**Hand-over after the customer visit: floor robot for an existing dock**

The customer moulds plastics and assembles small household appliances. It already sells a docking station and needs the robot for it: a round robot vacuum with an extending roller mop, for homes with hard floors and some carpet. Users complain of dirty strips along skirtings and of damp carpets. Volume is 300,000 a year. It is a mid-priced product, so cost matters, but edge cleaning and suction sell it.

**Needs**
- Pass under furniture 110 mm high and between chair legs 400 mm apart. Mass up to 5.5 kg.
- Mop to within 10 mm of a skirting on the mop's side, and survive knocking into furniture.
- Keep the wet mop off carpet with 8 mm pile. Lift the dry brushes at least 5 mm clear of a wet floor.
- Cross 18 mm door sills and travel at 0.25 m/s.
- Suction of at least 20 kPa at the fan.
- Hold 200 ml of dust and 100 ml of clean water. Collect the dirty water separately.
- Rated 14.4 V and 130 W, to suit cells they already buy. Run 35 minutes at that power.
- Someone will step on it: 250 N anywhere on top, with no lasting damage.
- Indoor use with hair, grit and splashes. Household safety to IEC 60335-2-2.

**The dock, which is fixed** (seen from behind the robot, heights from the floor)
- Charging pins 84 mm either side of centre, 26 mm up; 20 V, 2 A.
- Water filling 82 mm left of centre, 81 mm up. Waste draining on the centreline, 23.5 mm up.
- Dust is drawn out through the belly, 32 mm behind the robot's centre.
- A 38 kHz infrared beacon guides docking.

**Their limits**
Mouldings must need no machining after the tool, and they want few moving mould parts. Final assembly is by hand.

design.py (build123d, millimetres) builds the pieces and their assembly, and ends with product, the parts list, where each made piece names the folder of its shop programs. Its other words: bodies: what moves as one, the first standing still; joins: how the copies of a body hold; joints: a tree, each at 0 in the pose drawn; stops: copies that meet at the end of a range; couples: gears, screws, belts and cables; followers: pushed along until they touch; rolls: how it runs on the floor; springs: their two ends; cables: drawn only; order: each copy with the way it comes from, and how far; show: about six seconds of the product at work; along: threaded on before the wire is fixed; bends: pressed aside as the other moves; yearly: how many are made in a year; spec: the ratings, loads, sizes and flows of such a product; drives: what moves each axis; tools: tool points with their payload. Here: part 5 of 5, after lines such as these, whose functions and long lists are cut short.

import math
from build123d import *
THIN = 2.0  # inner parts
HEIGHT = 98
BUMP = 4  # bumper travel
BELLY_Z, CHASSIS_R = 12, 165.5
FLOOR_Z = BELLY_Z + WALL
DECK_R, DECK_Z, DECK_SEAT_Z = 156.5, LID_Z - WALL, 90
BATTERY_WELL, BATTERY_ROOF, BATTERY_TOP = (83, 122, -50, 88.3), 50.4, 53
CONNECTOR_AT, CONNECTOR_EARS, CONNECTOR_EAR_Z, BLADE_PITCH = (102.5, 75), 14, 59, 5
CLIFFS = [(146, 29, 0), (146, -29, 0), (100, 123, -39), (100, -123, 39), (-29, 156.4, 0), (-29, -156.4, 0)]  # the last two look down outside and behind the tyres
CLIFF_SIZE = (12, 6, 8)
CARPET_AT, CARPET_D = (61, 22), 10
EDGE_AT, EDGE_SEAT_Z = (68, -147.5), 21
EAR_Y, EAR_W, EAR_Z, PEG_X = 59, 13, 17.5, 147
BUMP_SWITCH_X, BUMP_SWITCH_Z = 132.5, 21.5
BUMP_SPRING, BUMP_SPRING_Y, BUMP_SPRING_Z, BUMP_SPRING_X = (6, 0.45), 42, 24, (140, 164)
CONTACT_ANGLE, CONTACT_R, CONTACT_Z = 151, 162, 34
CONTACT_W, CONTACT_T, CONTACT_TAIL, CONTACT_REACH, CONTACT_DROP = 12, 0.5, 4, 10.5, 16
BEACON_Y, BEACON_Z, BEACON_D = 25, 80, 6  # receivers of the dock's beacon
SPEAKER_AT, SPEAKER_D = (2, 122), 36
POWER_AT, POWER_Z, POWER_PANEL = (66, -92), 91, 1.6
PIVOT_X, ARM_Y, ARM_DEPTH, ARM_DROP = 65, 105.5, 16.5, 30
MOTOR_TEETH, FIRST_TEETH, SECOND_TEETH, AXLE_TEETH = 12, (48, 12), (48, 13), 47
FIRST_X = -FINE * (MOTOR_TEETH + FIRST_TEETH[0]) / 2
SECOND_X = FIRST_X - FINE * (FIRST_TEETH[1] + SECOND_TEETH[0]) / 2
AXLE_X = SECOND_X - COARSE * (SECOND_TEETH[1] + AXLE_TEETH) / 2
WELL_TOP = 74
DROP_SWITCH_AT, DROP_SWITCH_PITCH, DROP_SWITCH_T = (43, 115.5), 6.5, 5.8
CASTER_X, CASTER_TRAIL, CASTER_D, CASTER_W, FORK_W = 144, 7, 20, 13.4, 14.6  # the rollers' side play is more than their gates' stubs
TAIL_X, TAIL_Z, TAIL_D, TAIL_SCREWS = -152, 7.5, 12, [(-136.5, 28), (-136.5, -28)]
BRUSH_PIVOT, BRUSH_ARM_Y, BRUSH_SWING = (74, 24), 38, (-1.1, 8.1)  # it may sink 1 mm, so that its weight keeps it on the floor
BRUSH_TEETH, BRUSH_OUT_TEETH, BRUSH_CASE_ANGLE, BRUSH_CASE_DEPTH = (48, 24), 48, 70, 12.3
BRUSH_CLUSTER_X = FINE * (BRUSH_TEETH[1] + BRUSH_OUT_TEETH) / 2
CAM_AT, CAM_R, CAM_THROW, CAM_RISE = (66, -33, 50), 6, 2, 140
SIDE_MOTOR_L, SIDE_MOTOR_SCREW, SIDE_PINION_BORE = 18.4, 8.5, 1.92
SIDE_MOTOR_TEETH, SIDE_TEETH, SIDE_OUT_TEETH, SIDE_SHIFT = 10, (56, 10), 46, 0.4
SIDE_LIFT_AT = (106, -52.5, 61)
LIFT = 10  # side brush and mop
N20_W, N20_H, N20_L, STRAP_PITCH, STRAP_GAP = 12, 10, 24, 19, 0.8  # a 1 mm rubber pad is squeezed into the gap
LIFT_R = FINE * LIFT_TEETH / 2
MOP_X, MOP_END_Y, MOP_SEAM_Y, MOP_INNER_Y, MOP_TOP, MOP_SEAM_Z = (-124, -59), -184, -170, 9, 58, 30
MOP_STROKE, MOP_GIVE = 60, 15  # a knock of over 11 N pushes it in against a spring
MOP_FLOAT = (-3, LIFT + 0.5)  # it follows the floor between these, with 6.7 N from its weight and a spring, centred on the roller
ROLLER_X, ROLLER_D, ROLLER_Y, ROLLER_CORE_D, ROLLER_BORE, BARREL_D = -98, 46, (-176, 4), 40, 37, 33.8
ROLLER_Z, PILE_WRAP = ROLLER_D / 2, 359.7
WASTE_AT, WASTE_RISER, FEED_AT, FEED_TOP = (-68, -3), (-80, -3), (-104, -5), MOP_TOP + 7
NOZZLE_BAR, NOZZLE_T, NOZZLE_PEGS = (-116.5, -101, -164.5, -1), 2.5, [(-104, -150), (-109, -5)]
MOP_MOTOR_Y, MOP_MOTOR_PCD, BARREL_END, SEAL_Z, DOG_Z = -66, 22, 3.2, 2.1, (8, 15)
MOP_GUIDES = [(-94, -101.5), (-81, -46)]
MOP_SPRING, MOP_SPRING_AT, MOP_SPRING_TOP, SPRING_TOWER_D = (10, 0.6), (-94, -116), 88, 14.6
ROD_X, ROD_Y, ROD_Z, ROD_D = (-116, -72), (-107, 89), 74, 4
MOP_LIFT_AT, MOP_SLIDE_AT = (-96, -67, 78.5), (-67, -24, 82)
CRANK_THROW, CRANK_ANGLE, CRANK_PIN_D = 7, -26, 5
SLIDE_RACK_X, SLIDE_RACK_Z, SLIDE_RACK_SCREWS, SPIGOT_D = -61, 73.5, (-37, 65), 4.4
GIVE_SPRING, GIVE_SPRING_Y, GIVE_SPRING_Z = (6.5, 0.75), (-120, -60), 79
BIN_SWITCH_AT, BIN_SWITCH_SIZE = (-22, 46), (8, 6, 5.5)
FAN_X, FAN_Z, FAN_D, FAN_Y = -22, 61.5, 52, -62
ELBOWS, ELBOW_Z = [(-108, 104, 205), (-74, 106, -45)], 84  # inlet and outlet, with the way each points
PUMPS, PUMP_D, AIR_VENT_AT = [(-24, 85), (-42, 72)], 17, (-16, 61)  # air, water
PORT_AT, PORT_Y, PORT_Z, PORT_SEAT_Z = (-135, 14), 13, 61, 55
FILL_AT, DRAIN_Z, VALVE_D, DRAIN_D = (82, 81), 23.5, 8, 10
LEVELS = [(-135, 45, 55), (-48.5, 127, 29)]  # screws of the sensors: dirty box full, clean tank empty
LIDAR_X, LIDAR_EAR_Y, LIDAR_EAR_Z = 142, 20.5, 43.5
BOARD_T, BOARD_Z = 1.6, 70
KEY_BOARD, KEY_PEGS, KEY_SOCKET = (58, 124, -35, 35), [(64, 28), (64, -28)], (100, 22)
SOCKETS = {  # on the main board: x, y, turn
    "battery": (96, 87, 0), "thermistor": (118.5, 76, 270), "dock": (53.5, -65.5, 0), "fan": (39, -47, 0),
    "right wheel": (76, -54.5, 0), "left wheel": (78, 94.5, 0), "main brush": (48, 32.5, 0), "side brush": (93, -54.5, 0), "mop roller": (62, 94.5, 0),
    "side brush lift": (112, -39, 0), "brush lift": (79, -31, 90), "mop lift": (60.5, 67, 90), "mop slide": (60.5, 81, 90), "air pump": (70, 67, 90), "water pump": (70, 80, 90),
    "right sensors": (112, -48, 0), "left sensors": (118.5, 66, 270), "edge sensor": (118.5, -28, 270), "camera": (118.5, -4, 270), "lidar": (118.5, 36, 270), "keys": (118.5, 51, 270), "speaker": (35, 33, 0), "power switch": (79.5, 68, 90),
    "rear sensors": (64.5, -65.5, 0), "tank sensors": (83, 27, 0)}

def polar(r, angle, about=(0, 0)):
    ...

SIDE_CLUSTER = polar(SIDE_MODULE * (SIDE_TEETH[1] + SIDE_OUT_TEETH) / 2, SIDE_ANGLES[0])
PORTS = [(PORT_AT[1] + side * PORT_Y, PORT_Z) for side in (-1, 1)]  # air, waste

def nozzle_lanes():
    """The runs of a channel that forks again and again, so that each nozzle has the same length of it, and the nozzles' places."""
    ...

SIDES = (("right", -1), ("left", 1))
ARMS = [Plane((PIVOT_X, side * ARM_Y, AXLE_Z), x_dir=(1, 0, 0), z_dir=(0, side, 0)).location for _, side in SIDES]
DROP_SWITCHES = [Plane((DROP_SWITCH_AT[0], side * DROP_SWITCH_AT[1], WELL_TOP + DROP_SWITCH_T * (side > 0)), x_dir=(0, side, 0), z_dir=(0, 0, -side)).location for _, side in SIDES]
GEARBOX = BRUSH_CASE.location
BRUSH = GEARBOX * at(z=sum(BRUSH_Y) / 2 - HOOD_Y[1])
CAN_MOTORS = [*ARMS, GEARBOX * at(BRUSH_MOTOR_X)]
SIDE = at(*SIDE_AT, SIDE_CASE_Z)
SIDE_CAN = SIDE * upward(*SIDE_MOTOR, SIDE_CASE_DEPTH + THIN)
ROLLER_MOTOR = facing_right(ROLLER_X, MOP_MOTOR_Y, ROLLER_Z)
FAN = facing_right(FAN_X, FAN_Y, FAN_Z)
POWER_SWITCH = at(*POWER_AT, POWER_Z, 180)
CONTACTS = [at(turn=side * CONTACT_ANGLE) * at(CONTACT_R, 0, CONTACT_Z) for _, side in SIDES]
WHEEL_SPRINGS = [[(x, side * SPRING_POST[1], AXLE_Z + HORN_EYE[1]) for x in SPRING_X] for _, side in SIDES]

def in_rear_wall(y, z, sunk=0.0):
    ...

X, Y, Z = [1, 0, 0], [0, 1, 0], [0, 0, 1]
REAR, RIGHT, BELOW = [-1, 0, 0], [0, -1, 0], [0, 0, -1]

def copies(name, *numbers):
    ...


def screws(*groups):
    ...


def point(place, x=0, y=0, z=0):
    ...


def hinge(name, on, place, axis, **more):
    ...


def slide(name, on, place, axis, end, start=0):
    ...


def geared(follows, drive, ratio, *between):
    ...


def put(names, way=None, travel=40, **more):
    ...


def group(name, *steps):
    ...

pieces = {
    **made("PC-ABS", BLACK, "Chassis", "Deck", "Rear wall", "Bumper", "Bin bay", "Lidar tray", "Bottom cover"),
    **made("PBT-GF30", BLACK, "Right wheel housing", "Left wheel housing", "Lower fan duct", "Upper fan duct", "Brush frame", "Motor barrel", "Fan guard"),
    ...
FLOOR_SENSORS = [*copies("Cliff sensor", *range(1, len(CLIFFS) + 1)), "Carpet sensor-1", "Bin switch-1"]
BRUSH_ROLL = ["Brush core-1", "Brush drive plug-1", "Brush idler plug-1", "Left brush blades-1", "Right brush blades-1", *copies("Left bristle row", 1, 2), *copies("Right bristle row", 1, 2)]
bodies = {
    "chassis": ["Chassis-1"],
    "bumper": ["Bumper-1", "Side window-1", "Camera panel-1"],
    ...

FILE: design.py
joints = [
    slide("bumper", "chassis", (PEG_X, 0, EAR_Z), REAR, BUMP),  # its ears have play, so a knock from one side also turns it onto that switch
    hinge("caster swivel", "chassis", (CASTER_X, 0, 31), Z), hinge("caster roller", "caster swivel", (CASTER_X - CASTER_TRAIL, 0, CASTER_D / 2), Y),
    hinge("tail roller", "chassis", (TAIL_X, 0, TAIL_Z), Y),
    hinge("brush lift cam", "chassis", CAM_AT, Y, range=[CAM_RISE - 180, CAM_RISE]), hinge("brush lift", "chassis", (BRUSH_PIVOT[0], 0, BRUSH_PIVOT[1]), Y, range=list(BRUSH_SWING)),
    hinge("main brush", "brush lift", point(BRUSH), Y), hinge("brush cluster", "brush lift", point(GEARBOX, BRUSH_CLUSTER_X, z=7), Y), hinge("brush rotor", "brush lift", point(CAN_MOTORS[2]), Y),
    slide("side brush lift", "chassis", point(SIDE), Z, LIFT), hinge("side lift pinion", "chassis", SIDE_LIFT_AT, RIGHT),
    hinge("side brush", "side brush lift", point(SIDE, z=-4), Z), hinge("side cluster", "side brush lift", point(SIDE, *SIDE_CLUSTER, 6), Z), hinge("side rotor", "side brush lift", point(SIDE_CAN), Z),
    slide("mop give", "chassis", (SLIDE_RACK_X, 14, SLIDE_RACK_Z + 1), Y, MOP_GIVE),
    slide("mop slide", "mop give", (sum(ROD_X) / 2, -40, ROD_Z), Y, MOP_STROKE), hinge("mop slide pinion", "mop slide", MOP_SLIDE_AT, REAR),
    slide("mop lift", "mop slide", (*MOP_GUIDES[0], ROD_Z), Z, *MOP_FLOAT[::-1]), hinge("mop lift crank", "mop slide", MOP_LIFT_AT, RIGHT, range=[-90 - CRANK_ANGLE, 90 - CRANK_ANGLE]),
    hinge("mop roller", "mop lift", point(ROLLER_MOTOR), RIGHT),
    hinge("fan", "chassis", point(FAN, z=15), Y), hinge("lidar", "chassis", (LIDAR_X, 0, 45), Z),
    hinge("power switch", "chassis", point(POWER_SWITCH, z=0.75), RIGHT, range=[-22, 0]),
]
PER_MM = math.degrees(1 / LIFT_R)
couples = [
    geared("brush cluster", "main brush", -BRUSH_OUT_TEETH / BRUSH_TEETH[1], "Brush cluster gear-1", "Brush output gear-1"),
    geared("brush rotor", "brush cluster", -BRUSH_TEETH[0] / MOTOR_TEETH, "Motor pinion-3", "Brush cluster gear-1"),
    geared("side cluster", "side brush", -SIDE_OUT_TEETH / SIDE_TEETH[1], "Side cluster gear-1", "Side spindle gear-1"),
    geared("side rotor", "side cluster", -SIDE_TEETH[0] / SIDE_MOTOR_TEETH, "Side motor pinion-1", "Side cluster gear-1"),
    geared("side lift pinion", "side brush lift", PER_MM, "Lift pinion-1", "Lift rack-1"),
    geared("mop slide pinion", "mop slide", PER_MM, "Lift pinion-2", "Slide rack-1"),
]
N20_RACK = {"rated": 10, "peak": 25, "speed": 26}  # 0.045 N m, and 0.11 at the current limit, on a pinion of 4.2 mm radius
drives = [
    {"joint": "main brush", "by": ["Brush motor-1", "Brush motor shaft-1"], "rated": 0.055, "peak": 0.2, "speed": 7100},
    {"joint": "brush lift cam", "by": ["Lift motor-3", "Lift motor shaft-3"], "rated": 0.045, "peak": 0.11, "speed": 360},
    {"joint": "side brush", "by": ["Side motor-1", "Side motor shaft-1"], "rated": 0.02, "peak": 0.08, "speed": 1390},
    {"joint": "side brush lift", "by": ["Lift motor-1", "Lift motor shaft-1"], **N20_RACK},
    {"joint": "mop lift crank", "by": ["Crank motor-1", "Crank motor shaft-1"], "rated": 0.08, "peak": 0.2, "speed": 180},
    {"joint": "mop slide", "by": ["Lift motor-2", "Lift motor shaft-2"], **N20_RACK},
    {"joint": "mop roller", "by": ["Roller motor-1", "Roller motor shaft-1"], "rated": 0.2, "peak": 0.4, "speed": 1200},
    {"joint": "fan", "by": ["Fan-1", "Fan impeller-1"], "rated": 0.01, "peak": 0.015, "speed": 420000},
    {"joint": "lidar", "by": ["Lidar-1", "Lidar head-1"], "rated": 0.001, "peak": 0.003, "speed": 2160},
]
followers = [{"joint": "brush lift", "between": ["Brush frame-1", "Lift cam-1"], "toward": -1}, {"joint": "mop lift", "between": ["Lift hook-1", "Lift crank-1"], "toward": -1}]
stops = [{"joint": joint, "at": end, "between": pair} for joint, end, pair in (
    ("bumper", 0, ["Bumper-1", "Bottom cover-1"]), ("bumper", BUMP, ["Bumper-1", "Bottom cover-1"]),
    ("side brush lift", 0, ["Side gear case-1", "Chassis-1"]), ("side brush lift", LIFT, ["Side gear case-1", "Guide pin-1"]),
    ("mop slide", 0, ["Carriage-1", "Chassis-1"]), ("mop slide", MOP_STROKE, ["Carriage-1", "Chassis-1"]),
    ("mop give", 0, ["Slide rack-1", "Chassis-1"]), ("mop give", MOP_GIVE, ["Slide rack-1", "Chassis-1"]),
    ("mop lift", MOP_FLOAT[0], ["Guide pin-3", "Carriage-1"]), ("mop lift", MOP_FLOAT[1], ["Mop housing-1", "Carriage-1"]))]
springs = [{"copy": f"Bumper spring-{n}", "from": ["chassis", [BUMP_SPRING_X[0], side * BUMP_SPRING_Y, BUMP_SPRING_Z]], "to": ["bumper", [BUMP_SPRING_X[1], side * BUMP_SPRING_Y, BUMP_SPRING_Z]]}
           for n, (_, side) in enumerate(SIDES, 1)]
springs += [{"copy": "Mop spring-1", "from": ["mop lift", [*MOP_SPRING_AT, MOP_TOP]], "to": ["mop slide", [*MOP_SPRING_AT, MOP_SPRING_TOP]]},
            {"copy": "Slide spring-1", "from": ["mop give", [SLIDE_RACK_X, GIVE_SPRING_Y[1], GIVE_SPRING_Z]], "to": ["chassis", [SLIDE_RACK_X, GIVE_SPRING_Y[0], GIVE_SPRING_Z]]}]


def joined(how, holder, *names):
    return [[name, holder, how] for name in names]


joins = [
    *joined("press", "Chassis-1", *copies("Insert", 1, 2), *copies("Pump boot", 1, 2)), *joined("glue", "Chassis-1", *FLOOR_SENSORS),
    *joined("glue", "Deck-1", *copies("Magnet", *range(1, 7))), *joined("glue", "Lid-1", *copies("Magnet", *range(7, 11))), *joined("glue", "Rear top cover-1", *copies("Magnet", 11, 12)),
    *[[f"Magnet-{n}", f"Magnet-{n + 6}", "magnet"] for n in range(1, 7)],
    ["Trim-1", "Lid-1", "glue"], *joined("glue", "Deck-1", "Key board-1", "Speaker-1"), ["Power switch-1", "Deck-1", "snap"], *joined("glue", "Bumper-1", "Side window-1", "Camera panel-1"),
    *joined("press", "Caster fork-1", "Caster pin-1", "Caster stem-1"), ["Caster pin-2", "Tail fork-1", "press"],
    *joined("press", "Brush frame-1", *copies("Pivot pin", 1, 2)), ["Brush guard-1", "Brush frame-1", "snap"], ["Floor strip-1", "Brush guard-1", "glue"],
    ["Bellows-1", "Brush frame-1", "glue"],  # its bead stays caught in the bay's shelf, and its fold gives as the brush rises
    *joined("press", "Short gear pin-1", "Brush gear case-1", "Brush gear cover-1"), ["Brush bearing outer ring-1", "Brush gear case-1", "glue"], *joined("press", "Brush output gear-1", "Brush bearing inner ring-1"),
    *joined("press", "Brush motor shaft-1", "Motor pinion-3"), *joined("glue", "Brush core-1", *BRUSH_ROLL[1:5]),
    *joined("glue", "Left brush blades-1", *copies("Left bristle row", 1, 2)), *joined("glue", "Right brush blades-1", *copies("Right bristle row", 1, 2)),
    *[[f"Push-on washer-{n}", shaft, "clamp"] for n, shaft in enumerate([*copies("Lift motor shaft", 1, 2, 3), "Crank motor shaft-1"], 1)], *[[f"Motor pad-{n}", f"Motor strap-{n}", "glue"] for n in range(1, 5)],
    *joined("press", "Side gear case-1", "Spindle bush-1", "Short gear pin-2"), ["Short gear pin-2", "Side gear cover-1", "press"],
    ["Side motor pinion-1", "Side motor shaft-1", "press"], ["Bristle tufts-1", "Side brush-1", "crimp"],
    *joined("press", "Mop housing-1", *copies("Insert", 3, 4)), ["Nozzle bar-1", "Mop housing-1", "weld"], ["Barrel cap-1", "Motor barrel-1", "glue"], ["Lip seal-1", "Motor barrel-1", "press"],
    ["Grommet-1", "Barrel cap-1", "snap"], ["Mop tray-1", "Mop housing-1", "snap"], ["Strainer clip-1", "Strainer-1", "clamp"],
    ["Mop latch-1", "Mop end cover-1", "weld"], ["Mop latch-1", "Mop housing-1", "snap"], ["Mop disc-1", "Mop end cover-1", "glue"], ["Bearing outer ring-3", "Mop end cover-1", "glue"],
    ["Drive dog-1", "Roller motor shaft-1", "press"], ["Dog washer-1", "Roller motor shaft-1", "clamp"], *joined("glue", "Roller core-1", "Roller socket-1", "Roller plug-1", "Roller bush-1", "Roller pile-1"),
    ["Bin lid-1", "Dust bin-1", "snap"], *joined("glue", "Dust bin-1", "Inlet flap-1", "Emptying flap-1", "Magnet-13"), ["Muffler-1", "Lower fan duct-1", "glue"],
    ["Lid gasket-1", "Bin lid-1", "glue"], ["Filter gasket-1", "Filter-1", "glue"], ["Outlet gasket-1", "Fan mount-1", "glue"],
    *joined("glue", "Battery-1", *copies("Battery pad", 1, 2, 3, 4)),
    ["Processor module-1", "Main board-1", "solder"], ["Heat sink-1", "Processor module-1", "glue"],
    ["Clean tank cover-1", "Clean tank-1", "weld"], *joined("glue", "Clean tank cover-1", *copies("Hose elbow", 1, 2), "Breather patch-1"), ["Air pump-1", "Pump boot-1", "press"], ["Water pump-1", "Pump boot-2", "press"],
    ["Dip tube-1", "Hose elbow-2", "press"], *joined("glue", "Rear wall-1", "Dock valve-1", *copies("Beacon receiver", 1, 2)),
    ["Dirty box cover-1", "Dirty box-1", "weld"], ["Dirty box-1", "Port block-1", "press"], ["Drain valve-1", "Dirty box cover-1", "glue"], ["Float valve-1", "Dirty box-1", "glue"], ["Rinse bung-1", "Dirty box-1", "snap"],
]

wheel_steps = []
for n, ((name, side), arm) in enumerate(zip(SIDES, ARMS), 1):
    case, housing, out, inward = f"{name.title()} wheel arm-1", f"{name.title()} wheel housing-1", [0, side, 0], [0, -side, 0]
    swing, wheel, first, second, rotor, lever = (f"{name} {part}" for part in ("arm", "wheel", "first gear", "second gear", "rotor", "drop switch"))
    pair = (2 * n - 1, 2 * n)
    bodies |= {swing: [case, f"Wheel arm cover-{n}", f"Wheel motor-{n}", *copies("Gear pin", *pair), f"Bearing outer ring-{n}", f"Wheel bearing outer ring-{n}", *screws(swing, f"{name} motor")],
               wheel: [f"Axle-{n}", f"Axle gear-{n}", f"Wheel hub-{n}", f"Tyre-{n}", f"Bearing inner ring-{n}", f"Wheel bearing inner ring-{n}", *screws(wheel)],
               first: [f"First cluster gear-{n}"], second: [f"Second cluster gear-{n}"], rotor: [f"Wheel motor shaft-{n}", f"Motor pinion-{n}"], lever: [f"Drop switch lever-{n}"]}
    joints += [hinge(swing, "chassis", point(arm, z=8), RIGHT, range=[0, ARM_DROP], lifted=True), hinge(wheel, swing, point(arm, AXLE_X, z=12), Y),
               hinge(second, swing, point(arm, SECOND_X, z=11), Y), hinge(first, swing, point(arm, FIRST_X, z=7), Y), hinge(rotor, swing, point(arm), Y),
               hinge(lever, "chassis", point(DROP_SWITCHES[n - 1], -5.4, 5.3, 2.9), [0, 0, side], range=[0, 10.5])]
    couples += [geared(second, wheel, -AXLE_TEETH / SECOND_TEETH[1], f"Second cluster gear-{n}", f"Axle gear-{n}"),
                geared(first, second, -SECOND_TEETH[0] / FIRST_TEETH[1], f"First cluster gear-{n}", f"Second cluster gear-{n}"),
                geared(rotor, first, -FIRST_TEETH[0] / MOTOR_TEETH, f"Motor pinion-{n}", f"First cluster gear-{n}")]
    drives.append({"joint": wheel, "by": [f"Wheel motor-{n}", f"Wheel motor shaft-{n}"], "rated": 0.35, "peak": 0.8, "speed": 480})
    followers.append({"joint": lever, "between": [f"Drop switch lever-{n}", case], "toward": -1})
    stops += [{"joint": swing, "at": 0, "between": [case, "Chassis-1"]}, {"joint": swing, "at": ARM_DROP, "between": [case, housing]}]
    springs.append({"copy": f"Wheel spring-{n}", **{end: [body, list(place)] for end, body, place in zip(("from", "to"), ("chassis", swing), WHEEL_SPRINGS[n - 1])}})
    joins += [*joined("press", case, *copies("Gear pin", *pair), f"Bearing outer ring-{n}"), [f"Wheel bearing outer ring-{n}", f"Wheel arm cover-{n}", "press"],
              [f"Motor pinion-{n}", f"Wheel motor shaft-{n}", "press"], [f"Axle gear-{n}", f"Axle-{n}", "press"], [f"Tyre-{n}", f"Wheel hub-{n}", "overmould"]]
    wheel_steps += [
        group(rotor, put([f"Wheel motor-{n}", f"Wheel motor shaft-{n}"]), put(f"Motor pinion-{n}", out, 15)),  # by the motor's maker, before the encoder covers the shaft's rear end
        group(f"{name} axle", put(f"Axle-{n}"), put(f"Axle gear-{n}", out)),
        group(f"{name} cover", put(f"Wheel arm cover-{n}"), put([f"Wheel bearing {r} ring-{n}" for r in ("inner", "outer")], inward, 15)),
        group(wheel, put(f"Wheel hub-{n}"), put(f"Tyre-{n}", in_place="poured")),  # moulded over the hub
        group(swing, put(case), put([f"Bearing {r} ring-{n}" for r in ("inner", "outer")], out, 20), put(copies("Gear pin", *pair), out, 25), put("@" + rotor, inward, 30),
              put(screws(f"{name} motor"), out, 25), put(f"First cluster gear-{n}", out, 25), put(f"Second cluster gear-{n}", out, 25), put(f"@{name} axle", out, 25),
              put(f"@{name} cover", out, 30), put(screws(swing), out, 15), put("@" + wheel, out, 25), put(screws(wheel), out, 15)),
        put("@" + swing, Z, 100), put(f"Wheel spring-{n}", Z), put(housing, Z, 60), put(screws(f"{name} housing"), Z, 70), put([f"Drop switch-{n}", f"Drop switch lever-{n}"], Z, 20),
        put(screws(f"{name} switch"), Z, 20)]


def small_motor(n, output, way):
    """The steps that build a small gearmotor with its pinion, cam or crank."""
    motor = [f"Lift motor-{n}", f"Lift motor shaft-{n}"] if n < 4 else ["Crank motor-1", "Crank motor shaft-1"]
    return group(f"motor {n}", put(motor), put(output, way, 15), put(f"Push-on washer-{n}", way, 10))


def strapped(n):
    return group(f"strap {n}", put(f"Motor strap-{n}"), put(f"Motor pad-{n}", BELOW, 5)), put(f"@strap {n}", Z, 50), put(screws(f"strap {n}"), Z, 50)


order = [
    put("Chassis-1"),
    put([*FLOOR_SENSORS, *copies("Insert", 1, 2), "Battery connector-1", "Edge sensor-1", *copies("Bumper switch", 1, 2), *copies("Charging contact", 1, 2), *copies("Bumper spring", 1, 2)], Z, 85),
    put(screws("floor sensors", "contacts", "connector"), Z, 85),
    group("caster", put("Caster fork-1"), put("Caster roller-1", BELOW, 25), put("Caster pin-1", RIGHT, 25)), put("@caster", BELOW, 30), put("Caster stem-1", Z, 30),
    group("tail", put("Tail fork-1"), put("Tail roller-1", BELOW, 15), put("Caster pin-2", RIGHT, 25)), put("@tail", BELOW, 15), put(screws("tail fork"), BELOW, 15),
    *wheel_steps,
    group("brush roll", put("Brush core-1"), put("Left brush blades-1", Y, 85), put("Right brush blades-1", RIGHT, 85),
          put(copies("Left bristle row", 1, 2), in_place="wound"), put(copies("Right bristle row", 1, 2), in_place="wound"),  # slid along their spiral channels, with glue
          put("Brush drive plug-1", Y, 15), put("Brush idler plug-1", RIGHT, 15)),
    group("brush and block", put("@brush roll"), put("Brush end block-1", RIGHT, 15)),
    group("brush rotor", put(["Brush motor-1", "Brush motor shaft-1"]), put("Motor pinion-3", Y, 15)),
    group("brush drive", put("Brush gear case-1"), put(["Brush bearing inner ring-1", "Brush bearing outer ring-1"], RIGHT, 15), put("Short gear pin-1", Y, 20), put("@brush rotor", RIGHT, 20),
          put(screws("brush motor"), Y, 20), put("Brush cluster gear-1", Y, 20), put("Brush output gear-1", Y, 25), put("Brush gear cover-1", Y, 15), put(screws("brush cover"), Y, 15)),
    group("guard", put("Brush guard-1"), put("Floor strip-1", BELOW, 10)),
    group("brush module", put("Brush frame-1"), put("Pivot pin-1", RIGHT, 20), put("Pivot pin-2", Y, 20), put("@brush and block", BELOW, 45), put("@brush drive", Y, 60),
          put(screws("brush case"), RIGHT, 15), put("@guard", BELOW, 30), put("Bellows-1", Z, 15)),
    put("@brush module", Z, 100), put(copies("Rod keeper", 5, 6), Z, 70), put(screws("pivot keepers"), Z, 70),
    small_motor(3, "Lift cam-1", RIGHT), put("@motor 3", Z, 50), *strapped(3),
    group("side rotor", put(["Side motor-1", "Side motor shaft-1"]), put("Side motor pinion-1", BELOW, 15)),
    group("side cover", put("Side gear cover-1"), put("@side rotor", Z, 15), put(screws("side motor"), BELOW, 15)),
    group("side drive", put("Side gear case-1"), put("Spindle bush-1", BELOW, 15), put("Short gear pin-2", Z, 20), put("Side spindle gear-1", Z, 40), put("Side cluster gear-1", Z, 20),
          put("@side cover", Z, 20), put(screws("side cover"), Z, 25)),
    put("@side drive", Z, 75), put(copies("Guide pin", 1, 2), Z, 65),
    small_motor(1, "Lift pinion-1", RIGHT), put("@motor 1", Z, 45), *strapped(1), put("Lift rack-1", path=[[2, 0, 0], [0, 0, 55]]), put(screws("side rack"), Z, 55),
    group("cap", put("Barrel cap-1"), put("Grommet-1", Y, 10)),
    group("barrel", put("Motor barrel-1"), put(["Roller motor-1", "Roller motor shaft-1"], Y, 100), put(copies("Sealing washer", 1, 2), RIGHT, 10), put(screws("roller motor"), RIGHT, 20),
          put("Lip seal-1", RIGHT, 20), put("Drive dog-1", RIGHT, 15), put("Dog washer-1", RIGHT, 10), put("@cap", Y, 10)),
    group("scraper", put("Scraper-1"), put("Strainer-1", BELOW, 10), put("Strainer clip-1", Z, 10)),
    group("cassette", put("Mop housing-1"), put(copies("Insert", 3, 4), Z, 10), put("Nozzle bar-1", BELOW, 35), put("@barrel", Y, 100), put(screws("barrel"), RIGHT, 185),
          put("@scraper", BELOW, 30), put(screws("scraper"), BELOW, 30), put("Mop tray-1", BELOW, 40), put("Mop spring-1", Z, 10)),
    put("Slide rack-1", Z, 25), put(copies("Rack washer", 1, 2), Z, 25), put(screws("slide rack"), Z, 25), put("Slide spring-1", Z, 25),
    group("carriage", put("Carriage-1"), put(copies("Guide rod", 1, 2), Y, 140)),
    put("@carriage", Z, 30), put(copies("Rod keeper", 1, 2, 3, 4), Z, 25), put(screws("rod keepers"), Z, 25),
    put("@cassette", BELOW, 95), put(copies("Guide pin", 3, 4), Z, 50),
    small_motor(4, "Lift crank-1", RIGHT), put("@motor 4", Z, 30), *strapped(4), put("Lift hook-1", Z, 40), put(screws("lift hook"), Z, 45),
    small_motor(2, "Lift pinion-2", X), put("@motor 2", Z, 25), *strapped(2),
    put("Bin bay-1", Z, 80), put(screws("bay"), Z, 85),
    put("Lower fan duct-1", Z, 70), put(screws("lower duct"), Z, 70), put("Muffler-1", Z, 65),
    group("fan", put("Fan mount-1"), put("Fan guard-1", RIGHT, 25), put(["Fan-1", "Fan impeller-1"], RIGHT, 25), put("Outlet gasket-1", Y, 10)),
    put("@fan", Z, 65), put("Upper fan duct-1", Z, 40), put(screws("upper duct"), Z, 45),
    group("tank cover", put("Clean tank cover-1"), put([*copies("Hose elbow", 1, 2), "Breather patch-1"], Z, 20), put("Dip tube-1", BELOW, 15)),
    group("tank", put("Clean tank-1"), put("@tank cover", Z, 65)), put("@tank", Z, 85), put(screws("tank"), Z, 25), put(copies("Level sensor", 1, 2), Z, 75), put(screws("level sensors"), Z, 75),
    put(copies("Pump boot", 1, 2), Z, 85), put(["Air pump-1", "Water pump-1"], Z, 80), put("Port block-1", Z, 45), put(screws("port block"), Z, 45),
    put("Lidar tray-1", Z, 60), put(screws("lidar tray"), Z, 65), put(["Lidar-1", "Lidar head-1"], Z, 60), put(screws("lidar"), Z, 60), put("Camera-1", Z, 35), put(screws("camera"), Z, 35),
    group("board", put("Main board-1"), put("Processor module-1", Z, 10), put("Heat sink-1", Z, 10)), put("@board", Z, 30), put(screws("board"), Z, 35),
    group("rear wall", put("Rear wall-1"), put(["Dock valve-1", *copies("Beacon receiver", 1, 2)], REAR, 20)), put("@rear wall", Z, 85),
    group("deck", put("Deck-1"), put(copies("Magnet", *range(1, 7)), Z, 10), put(["Key board-1", "Speaker-1"], BELOW, 15), put(["Power switch-1", "Power rocker-1"], Z, 25)),
    put("@deck", Z, 80), put(screws("deck"), Z, 20),
    group("bumper", put("Bumper-1"), put("Side window-1", RIGHT, 30), put("Camera panel-1", X, 15)), put("@bumper", X, 185),
    group("battery", put("Battery-1"), put("Battery pad-1", RIGHT, 10), put("Battery pad-2", Y, 10), put(copies("Battery pad", 3, 4), Z, 10)),
    put("@battery", BELOW, 55), put("Bottom cover-1", BELOW, 25), put(screws("bottom cover"), BELOW, 25),
    group("side brush", put("Side brush-1"), put("Bristle tufts-1", RIGHT, 15)), put("@side brush", BELOW, 45), put(screws("side brush"), BELOW, 35),
    group("roller", put("Roller core-1"), put("Roller socket-1", RIGHT, 110), put("Roller plug-1", RIGHT, 15), put("Roller bush-1", Y, 15), put("Roller pile-1", in_place="wound")), put("@roller", RIGHT, 185),
    group("end cover", put("Mop end cover-1"), put("Mop latch-1", Y, 20), put("Mop disc-1", RIGHT, 10), put(["Bearing inner ring-3", "Bearing outer ring-3"], Y, 20)), put("@end cover", RIGHT, 30),
    group("dirty box", put("Dirty box-1"), put("Float valve-1", REAR, 35), put("Dirty box cover-1", REAR, 20), put("Drain valve-1", REAR, 15), put("Rinse bung-1", X, 15)),
    put("@dirty box", REAR, 45),
    group("filter", put("Filter-1"), put("Filter gasket-1", RIGHT, 10)), group("bin lid", put("Bin lid-1"), put("Lid gasket-1", BELOW, 20)),
    group("bin", put("Dust bin-1"), put(["Emptying flap-1", "Magnet-13"], BELOW, 10), put("Inlet flap-1", Z, 30), put("@filter", Z, 65), put("@bin lid", Z, 20)), put("@bin", Z, 80),
    group("rear cover", put("Rear top cover-1"), put(copies("Magnet", 11, 12), BELOW, 10)), put("@rear cover", Z, 15),
    group("lid", put("Lid-1"), put("Trim-1", Z, 10), put(copies("Magnet", *range(7, 11)), BELOW, 10)), put("@lid", Z, 15),
]
BEND = 3.3  # radius of leads and hoses, in diameters
BOARD_TOP = BOARD_Z + BOARD_T


def stations(d, runs):
    """Places and directions along a line. Each run is a body and the corners that it holds; between two runs the line hangs free."""
    for body, *corners in runs:
        corners = [Vector(corner) for corner in corners]
        ways = [(b - a).normalized() for a, b in zip(corners, corners[1:])]
        yield body, corners[0], ways[0]
        for corner, into, onward in zip(corners[1:], ways, ways[1:]):
            angle, inward = math.radians(into.get_angle(onward)), (onward - into * into.dot(onward)).normalized()
            r, steps = max(BEND * d, 3 / angle), math.ceil(angle / 0.8)
            for turn in (angle * k / steps for k in range(steps + 1)):
                yield body, corner + (into * (math.sin(turn) - math.tan(angle / 2)) + inward * (1 - math.cos(turn))) * r, into * math.cos(turn) + inward * math.sin(turn)
        yield body, corners[-1], ways[-1]


def drawn(d, finish, line):
    return {"d": d, "finish": finish, "through": [[body, [round(v, 3) for v in place], [round(v, 4) for v in way]] for body, place, way in line]}


def hose(d, *runs):
    return [drawn(d, "grey rubber hose", stations(d, runs))]


def wires(d, supply, back):
    """Two single wires, each with its own corners on the chassis."""
    return [drawn(d, finish, stations(d, [run])) for finish, run in (("red rubber", supply), ("black rubber", back))]


def lead(d, *runs):
    """Supply and return side by side, `d` across both; signal wires run with them."""
    side, before, line = Vector(1, 0, 0), Vector(0, 0, 1), []
    for body, place, way in stations(d, runs):
        side, before = side - (before + way) * (side.dot(way) / (1 + before.dot(way))), way
        line.append((body, place, way, side * d / 4))
    return [drawn(d / 2, finish, [(body, place + off * sign, way) for body, place, way, off in line]) for finish, sign in (("red rubber", 1), ("black rubber", -1))]


def plug(socket, height, pin=0):
    """A run that rises from a socket of the main board, `pin` mm along its row."""
    x, y, turn = SOCKETS[socket]
    x, y = polar(pin, turn % 180, (x, y))
    return "chassis", (x, y, BOARD_TOP), (x, y, height)


def upright(place, start, end):
    return (*place[:2], start), (*place[:2], end)

def drop_tag(start, side, tag):
    """The straight run onto a tag of a wheel-drop switch."""
    y = side * (DROP_SWITCH_AT[1] + (tag - 1) * SWITCH_TAG_PITCH)
    return (start, y, WELL_TOP + 2.9), (DROP_SWITCH_AT[0] - 5, y, WELL_TOP + 2.9)


def pump_tag(pump, *offsets):
    """The level run onto a tag of a pump's motor, measured from the pump's axis."""
    return [(PUMPS[pump][0] + dx, PUMPS[pump][1] + dy, PUMP_TAG_Z) for dx, dy in offsets]


def round_the_back(z):
    """The way of the rear sensors' leads, round the fan and the mop's carriage."""
    return [(x, y, z) for x, y in ((50, -72), (15, -104), (-45, -127), (-100, -128), (-146, -74), (-151, -50))]


CLIFF_TOP, PUMP_TOP, PORT_TOP = FLOOR_Z + CLIFF_SIZE[2], FLOOR_Z + 54, PORT_Z + 9
PUMP_TAG_Z, SWITCH_TAG_PITCH = 36, 5.08
SENSOR_TOPS = [(x - 6, y, z + THIN) for x, y, z in LEVELS]
BEACON_ENDS = [point(in_rear_wall(side * BEACON_Y, BEACON_Z, 0.5), z=8) for _, side in SIDES]
CONTACT_TAGS = [point(contact, -2.3, -side * 3.6, CONTACT_T) for contact, (_, side) in zip(CONTACTS, SIDES)]

# Leads and hoses
# Rails:   pack    14.4 V, 11 A running and 17 A for moments: through its protection board, a 20 A blade connector, an XT30 plug and a 15 A fuse
#          VM      the pack, behind a MOSFET that the power switch works: off, nothing but the charger is on the pack
#          dock    20 V, 2 A: the two rear contacts feed a BQ24610 charger, 16.8 V and 1.8 A, with pre-charge, timer and the pack's thermistor;
#                  it needs no controller, so it wakes a flat pack and charges with the switch off
#          +5V     3 A: step-down converter; processor module, camera, lidar, edge sensor, speaker amplifier
#          +3V3    0.8 A: regulator; controller, gyro, encoders, keys, and the cliff, carpet, bumper, bin, level and beacon sensors
# Drives:  wheels               a DRV8871 bridge each, limited to 1.6 A; 2 mm plugs; their leads carry the Hall encoders
#          main brush           DRV8870, 2.2 A; as on the next two, its shunt shows a jam
#          mop roller           DRV8870, 1.6 A
#          side brush           DRV8870, 0.85 A; it is parked, arm outward, by the pulse that it gives the right cliff sensor
#          three lifts, slide   a DRV8871 each, 0.27 A; 1 mm plugs, which fit no sensor's socket; their leads carry the encoders; the racks find their zero at a stop, cam and crank by their load
#          two pumps            a low-side switch each, with a diode and a 0.5 A resettable fuse
#          fan                  its own driver on VM, 6.3 A; 10 A plug with speed and tacho wires
#          lidar                its own spindle driver on +5V
# Inputs:  six cliff sensors, two bumper and two wheel-drop switches and the keys go to the controller, which stops all bridges;
#          the fan runs only while the bin switch reads the bin's magnet; a full box or an empty tank stops the pumps; two beacon receivers steer it backward onto the dock
# Pulse width brings VM down to the motors' 12 and 6 V. No axis has a brake: shorted windings and the gearing hold them.
# Leads end in plugs, and hoses are pushed over barbs or into sockets: they are drawn to where they enter
cables = [
    *wires(2.4, *[("chassis", *[(SOCKETS["battery"][0] + side * 2.5, y, BOARD_TOP + 2.6) for y in (SOCKETS["battery"][1] + 2, 112)],
                   *[(CONNECTOR_AT[0] + side * BLADE_PITCH, y, BATTERY_TOP + 3) for y in (112, CONNECTOR_AT[1] + 4)]) for side in (-1, 1)]),
    *lead(1.5, (*plug("thermistor", 79), (126, 84, 79), (122, 90, 57), *[(CONNECTOR_AT[0], y, BATTERY_TOP + 3) for y in (90, CONNECTOR_AT[1] + 4)])),
    *wires(1.5, (*plug("dock", 86, -1.25), (15, -106, 86), (-45, -126, 86), (-100, -127, 86), (-146, -76, 76), (-155, 0, 75), (-146, 66, 75), *upright(CONTACT_TAGS[1], 66, CONTACT_Z + CONTACT_T)),
           (*plug("dock", 83, 1.25), (15, -109, 83), (-45, -129, 83), (-101, -129, 83), (-134, -90, 76), *upright(CONTACT_TAGS[0], 64, CONTACT_Z + CONTACT_T))),
    *lead(3.6, ("chassis", (*SOCKETS["fan"][:2], BOARD_TOP + 0.9), (39, -66, 80), (26, -80, 80), (17, -96.2, 63.7), (FAN_X + 14.8, -96.2, 63.7))),
    *lead(2.5, (*plug("right wheel", 84, -1), (79, -74, 83), (79, -74, 65), (80, -42, 65), (78, -44, 54)), ("right arm", (72, -63.5, 42), (72, -64.5, 42))),
    *lead(2.5, (*plug("left wheel", 86, 1), (104, 118, 69), (81, 35, 62), (73, 39, 55)), ("left arm", (72, 62, 42), (72, 64.5, 42))),
    *wires(1, (*plug("right wheel", 76, 3), *drop_tag(30, -1, 0)), (*plug("right wheel", 79, 6), (31, -106, 78), *drop_tag(34, -1, 1))),
    *wires(1, (*plug("left wheel", 79, -3), (30, 104, 78), *drop_tag(31, 1, 0)), (*plug("left wheel", 77, -6), (34, 111, 82), *drop_tag(34, 1, 1))),
    *lead(2, (*plug("main brush", 81), (23.5, 30, 81), (23.5, 21, 70)), ("brush lift", point(CAN_MOTORS[2], z=-41), point(CAN_MOTORS[2], z=-39.8))),
    *lead(2, (*plug("brush lift", 81), (75, -64, 81), (75, -63, 66), (80, 1, 66), (70.5, 1, 54), (70.5, CAM_AT[1] + 26.5, 54))),
    *lead(2, (*plug("side brush", 82), (74, -59, 86), (72, -68, 84)), ("side brush lift", point(SIDE_CAN, -13, 0, -SIDE_MOTOR_L - 1.8), point(SIDE_CAN, -8.3, 0, -SIDE_MOTOR_L - 1.8))),
    *lead(2, (*plug("side brush lift", 81), (129, -28, 78), (120, -26.5, SIDE_LIFT_AT[2]), (SIDE_LIFT_AT[0] + N20_W / 2, -26.5, SIDE_LIFT_AT[2]))),
    # the mop's leads and hoses swing over the carriage, and are drawn out furthest with the mop run out
    *lead(2, (*plug("mop slide", 85), (10, 62, 85), (-36, 62, 85)), ("mop slide", (-84, 28, 84), (-91, 8, 84), (-93, -6, 84), (-93, MOP_SLIDE_AT[1] + N20_W / 2, 84))),
    *lead(2, (*plug("mop lift", 80), (-34, 64, 80)), ("mop slide", (-86, 29, 81), (-112, 8, 81), (-112, -41, 80), (MOP_LIFT_AT[0] - N20_W / 2, MOP_LIFT_AT[1] + 26.5, MOP_LIFT_AT[2]))),
    *lead(2, (*plug("mop roller", 88), (10, 66, 88), (-20, 66, 88)), ("mop slide", (-96, 27, 85), *upright((-100, 15), 85, 73)),
          ("mop lift", (ROLLER_X, 22, 35), (ROLLER_X, 22, ROLLER_Z), (ROLLER_X, MOP_MOTOR_Y + 65, ROLLER_Z))),
    *wires(1, (*plug("air pump", 79, 1.5), (-18, 95, 80), *pump_tag(0, (3, 12), (3, 8))), (*plug("air pump", 80, -1.5), (-26, 96, 80), *pump_tag(0, (-3, 12), (-3, 8)))),
    *wires(1, (*plug("water pump", 86, 1.5), (-29, 75, 86), *pump_tag(1, (13, 3), (8, 3))), (*plug("water pump", 82, -1.5), (-13, 69, 81), *pump_tag(1, (25, -3), (8, -3)))),
    *lead(1.5, (*plug("left sensors", 78, -3), (130, 62, 77), (129, 60, 30), (134, 52, 24), (134, CLIFFS[0][1], 21), (CLIFFS[0][0] - CLIFF_SIZE[0] / 2, CLIFFS[0][1], 21))),
    *lead(1.5, (*plug("right sensors", 78, 2), (118, -60, 78), (132, -59, 26), (134, CLIFFS[1][1], 21), (CLIFFS[1][0] - CLIFF_SIZE[0] / 2, CLIFFS[1][1], 21))),
    *lead(1.5, (*plug("left sensors", 81, 3), (125, 88, 70), *upright(CLIFFS[2], 53, CLIFF_TOP))),
    *lead(1.5, (*plug("right sensors", 78, -2), *upright(CLIFFS[3], 78, CLIFF_TOP))),
    *lead(1.5, (*plug("left sensors", 80, -1), (128, 58, 79), (127, 58, 36), (132, 55, 28), (BUMP_SWITCH_X + 6.5, 55, 28))),
    *lead(1.5, (*plug("right sensors", 80), (128, -61, 80), (130, -63, 28), (BUMP_SWITCH_X + 6.5, -63, 28))),
    *lead(1.5, (*plug("left sensors", 81, 1), (125, 49, 81), (125, 49, 59), *upright(CARPET_AT, 57, FLOOR_Z + 8))),
    *lead(1.5, (*plug("edge sensor", 82), (112, -100, 82), (69, -138, 82), *upright((EDGE_AT[0] - 12.5, EDGE_AT[1] + 0.5), 82, EDGE_SEAT_Z + 32))),
    *lead(1.5, (*plug("lidar", 79), (129, 30, 80), (122, 13, 65), *upright((LIDAR_X - 11.5, 12), 55, 46.5))),
    *lead(2, (*plug("camera", 80), (141, SOCKETS["camera"][1], 80))),
    *lead(1.5, (*plug("tank sensors", 79, -2), (60, 45, 79), (22, 99, 77), (-24.5, 101, 77), (-38, 130, 77), *upright(CLIFFS[4], 77, CLIFF_TOP))),
    *lead(1.5, (*plug("tank sensors", 82), (60, 47, 82), (22, 97, 80), (-30, 101, 80), (-42, 120, 70), *upright((SENSOR_TOPS[1][0] + 0.6, SENSOR_TOPS[1][1] + 4), 55, SENSOR_TOPS[1][2]))),
    *lead(1.5, (*plug("tank sensors", 84, 2), (56, 70, 80), (22, 71, 77), (-24, 67, 75), (-24, 64, 18), *[(BIN_SWITCH_AT[0], BIN_SWITCH_AT[1] + y, 18) for y in (9, BIN_SWITCH_SIZE[1] / 2)])),
    *lead(1.5, (*plug("rear sensors", 80, -2), (52, -70, 80), (15, -112, 80), (-24.5, -135, 78), *upright((-24.5, CLIFFS[5][1]), 78, CLIFF_TOP))),
    *[wire for pin, end in enumerate(BEACON_ENDS) for wire in lead(1.5, (*plug("rear sensors", 87, pin), *round_the_back(86 - pin), (-151, end[1], BEACON_Z), end))],
    *lead(1.5, (*plug("rear sensors", 85, 2), *round_the_back(84), (-144, 30, 78), *upright(SENSOR_TOPS[0], 74, SENSOR_TOPS[0][2]))),
    # the deck's leads lie in loops, so that they are plugged with the deck held 100 above its seat
    *lead(1.5, (*plug("keys", 81), (108, 40, 81), (108, -20, 81), (90, -20, 81), (90, 10, 81), *upright(KEY_SOCKET, 81, DECK_Z - BOARD_T))),
    *lead(1.5, (*plug("speaker", 78), (60, 45, 86), (90, 100, 86), (60, 128, 84), (26, SPEAKER_AT[1], 81), (SPEAKER_AT[0] + 12, SPEAKER_AT[1], 81))),
    *wires(1, *[(*plug("power switch", high, pin), (96, 50, high), (96, -46, high), (POWER_AT[0] - tab, -50, high), *[(POWER_AT[0] - tab, POWER_AT[1] + y, POWER_Z - 14.5) for y in (12, 1.4)]) for high, pin, tab in ((84, 0.6, 0), (86, -0.6, 5))]),
    # clean water: dock valve, tank, pump, nozzle bar
    *hose(4, ("chassis", (-138.6, *FILL_AT), (-130, *FILL_AT), *[(*polar(r, ELBOWS[0][2], ELBOWS[0]), ELBOW_Z) for r in (14.5, 9)])),
    *hose(4, ("chassis", *[(*polar(r, ELBOWS[1][2], ELBOWS[1]), ELBOW_Z) for r in (9, 14)], *upright((PUMPS[1][0] + 4, PUMPS[1][1]), ELBOW_Z, PUMP_TOP))),
    *hose(4, ("chassis", *upright((PUMPS[1][0] - 4, PUMPS[1][1]), PUMP_TOP, 84), (-62, 70, 84)), ("mop slide", (-94, 39, 82), (-104, 36, 82), (-104, 25, 85)),
          ("mop lift", *upright(FEED_AT, FEED_TOP + 1, FEED_TOP))),
    # waste: the air pump draws on the dirty box, which draws on the scraper's tray; it blows out under the belly
    *hose(5, ("mop lift", *upright(WASTE_AT, 35, 42.2), *upright(WASTE_RISER, 54.2, 73.5), (-86, 1, 79.5)), ("chassis", (-130, PORTS[1][0] - 2.5, 81.6), *upright((PORT_AT[0] + 1.5, PORTS[1][0]), 76.2, PORT_TOP))),
    *hose(4, ("chassis", *upright((PUMPS[0][0] + 4, PUMPS[0][1]), PUMP_TOP, 87), (-51, 96, 89), (-126, 96, 87), *upright((PORT_AT[0] + 1.5, PORTS[0][0]), 88, PORT_TOP))),
    *hose(4, ("chassis", *upright((PUMPS[0][0] - 4, PUMPS[0][1]), PUMP_TOP, 82.5), *upright(AIR_VENT_AT, 82.5, BELLY_Z))),
]

product = {
    "name": "Robot vacuum with extending roller mop",
    "yearly": 300000,
    "pieces": pieces, "bodies": bodies, "joins": joins, "joints": joints, "stops": stops, "couples": couples, "followers": followers,
    "drives": drives, "springs": springs, "cables": cables, "order": order,
    "bends": [["Bellows-1", "Bin bay-1"], ["Bellows-1", "Dust bin-1"], ["Bellows-1", "Inlet flap-1"], ["Bristle tufts-1", "Caster roller-1"], ["Bristle tufts-1", "Brush guard-1"]],
    "rolls": {"along": X, "wheels": [["right wheel", "Tyre-1"], ["left wheel", "Tyre-2"], ["caster roller", "Caster roller-1"]]},
    "tools": [{"on": "Dust bin-1", "at": [-30, 0, 55], "payload_kg": 0.25}, {"on": "Clean tank-1", "at": [-85, 118, 45], "payload_kg": 0.11}],
    "show": [
        {"move": {"roll": 200, "side brush": 720, "main brush": 1800, "mop roller": 720, "lidar": 1080, "fan": 3600}, "seconds": 2, "steady": True},
        {"move": {"mop slide": MOP_STROKE, "bumper": BUMP, "lidar": 1800}, "seconds": 1.2},
        {"move": {"mop lift crank": 90 - CRANK_ANGLE, "side brush lift": LIFT, "brush lift cam": CAM_RISE, "bumper": 0, "roll": 100, "lidar": 2520}, "seconds": 1.2},
        {"move": {"mop lift crank": 0, "side brush lift": 0, "brush lift cam": 0, "lidar": 2880}, "seconds": 0.8},
        {"move": {"mop slide": 0, "roll": 0, "side brush": 1440, "main brush": 3600, "mop roller": 1440, "lidar": 3600, "fan": 7200}, "seconds": 1.6}],
    "spec": {"grams": 4950, "volts": 14.4, "watts": 130, "size": [None, None, HEIGHT],
             "flows": [{"of": "water", "bar": 0.1, "in": [*FEED_AT, MOP_TOP + 4], "out": [*nozzle_lanes()[1][0], MOP_TOP - THIN - NOZZLE_T + 0.4], "bore": 0.6}]},
}
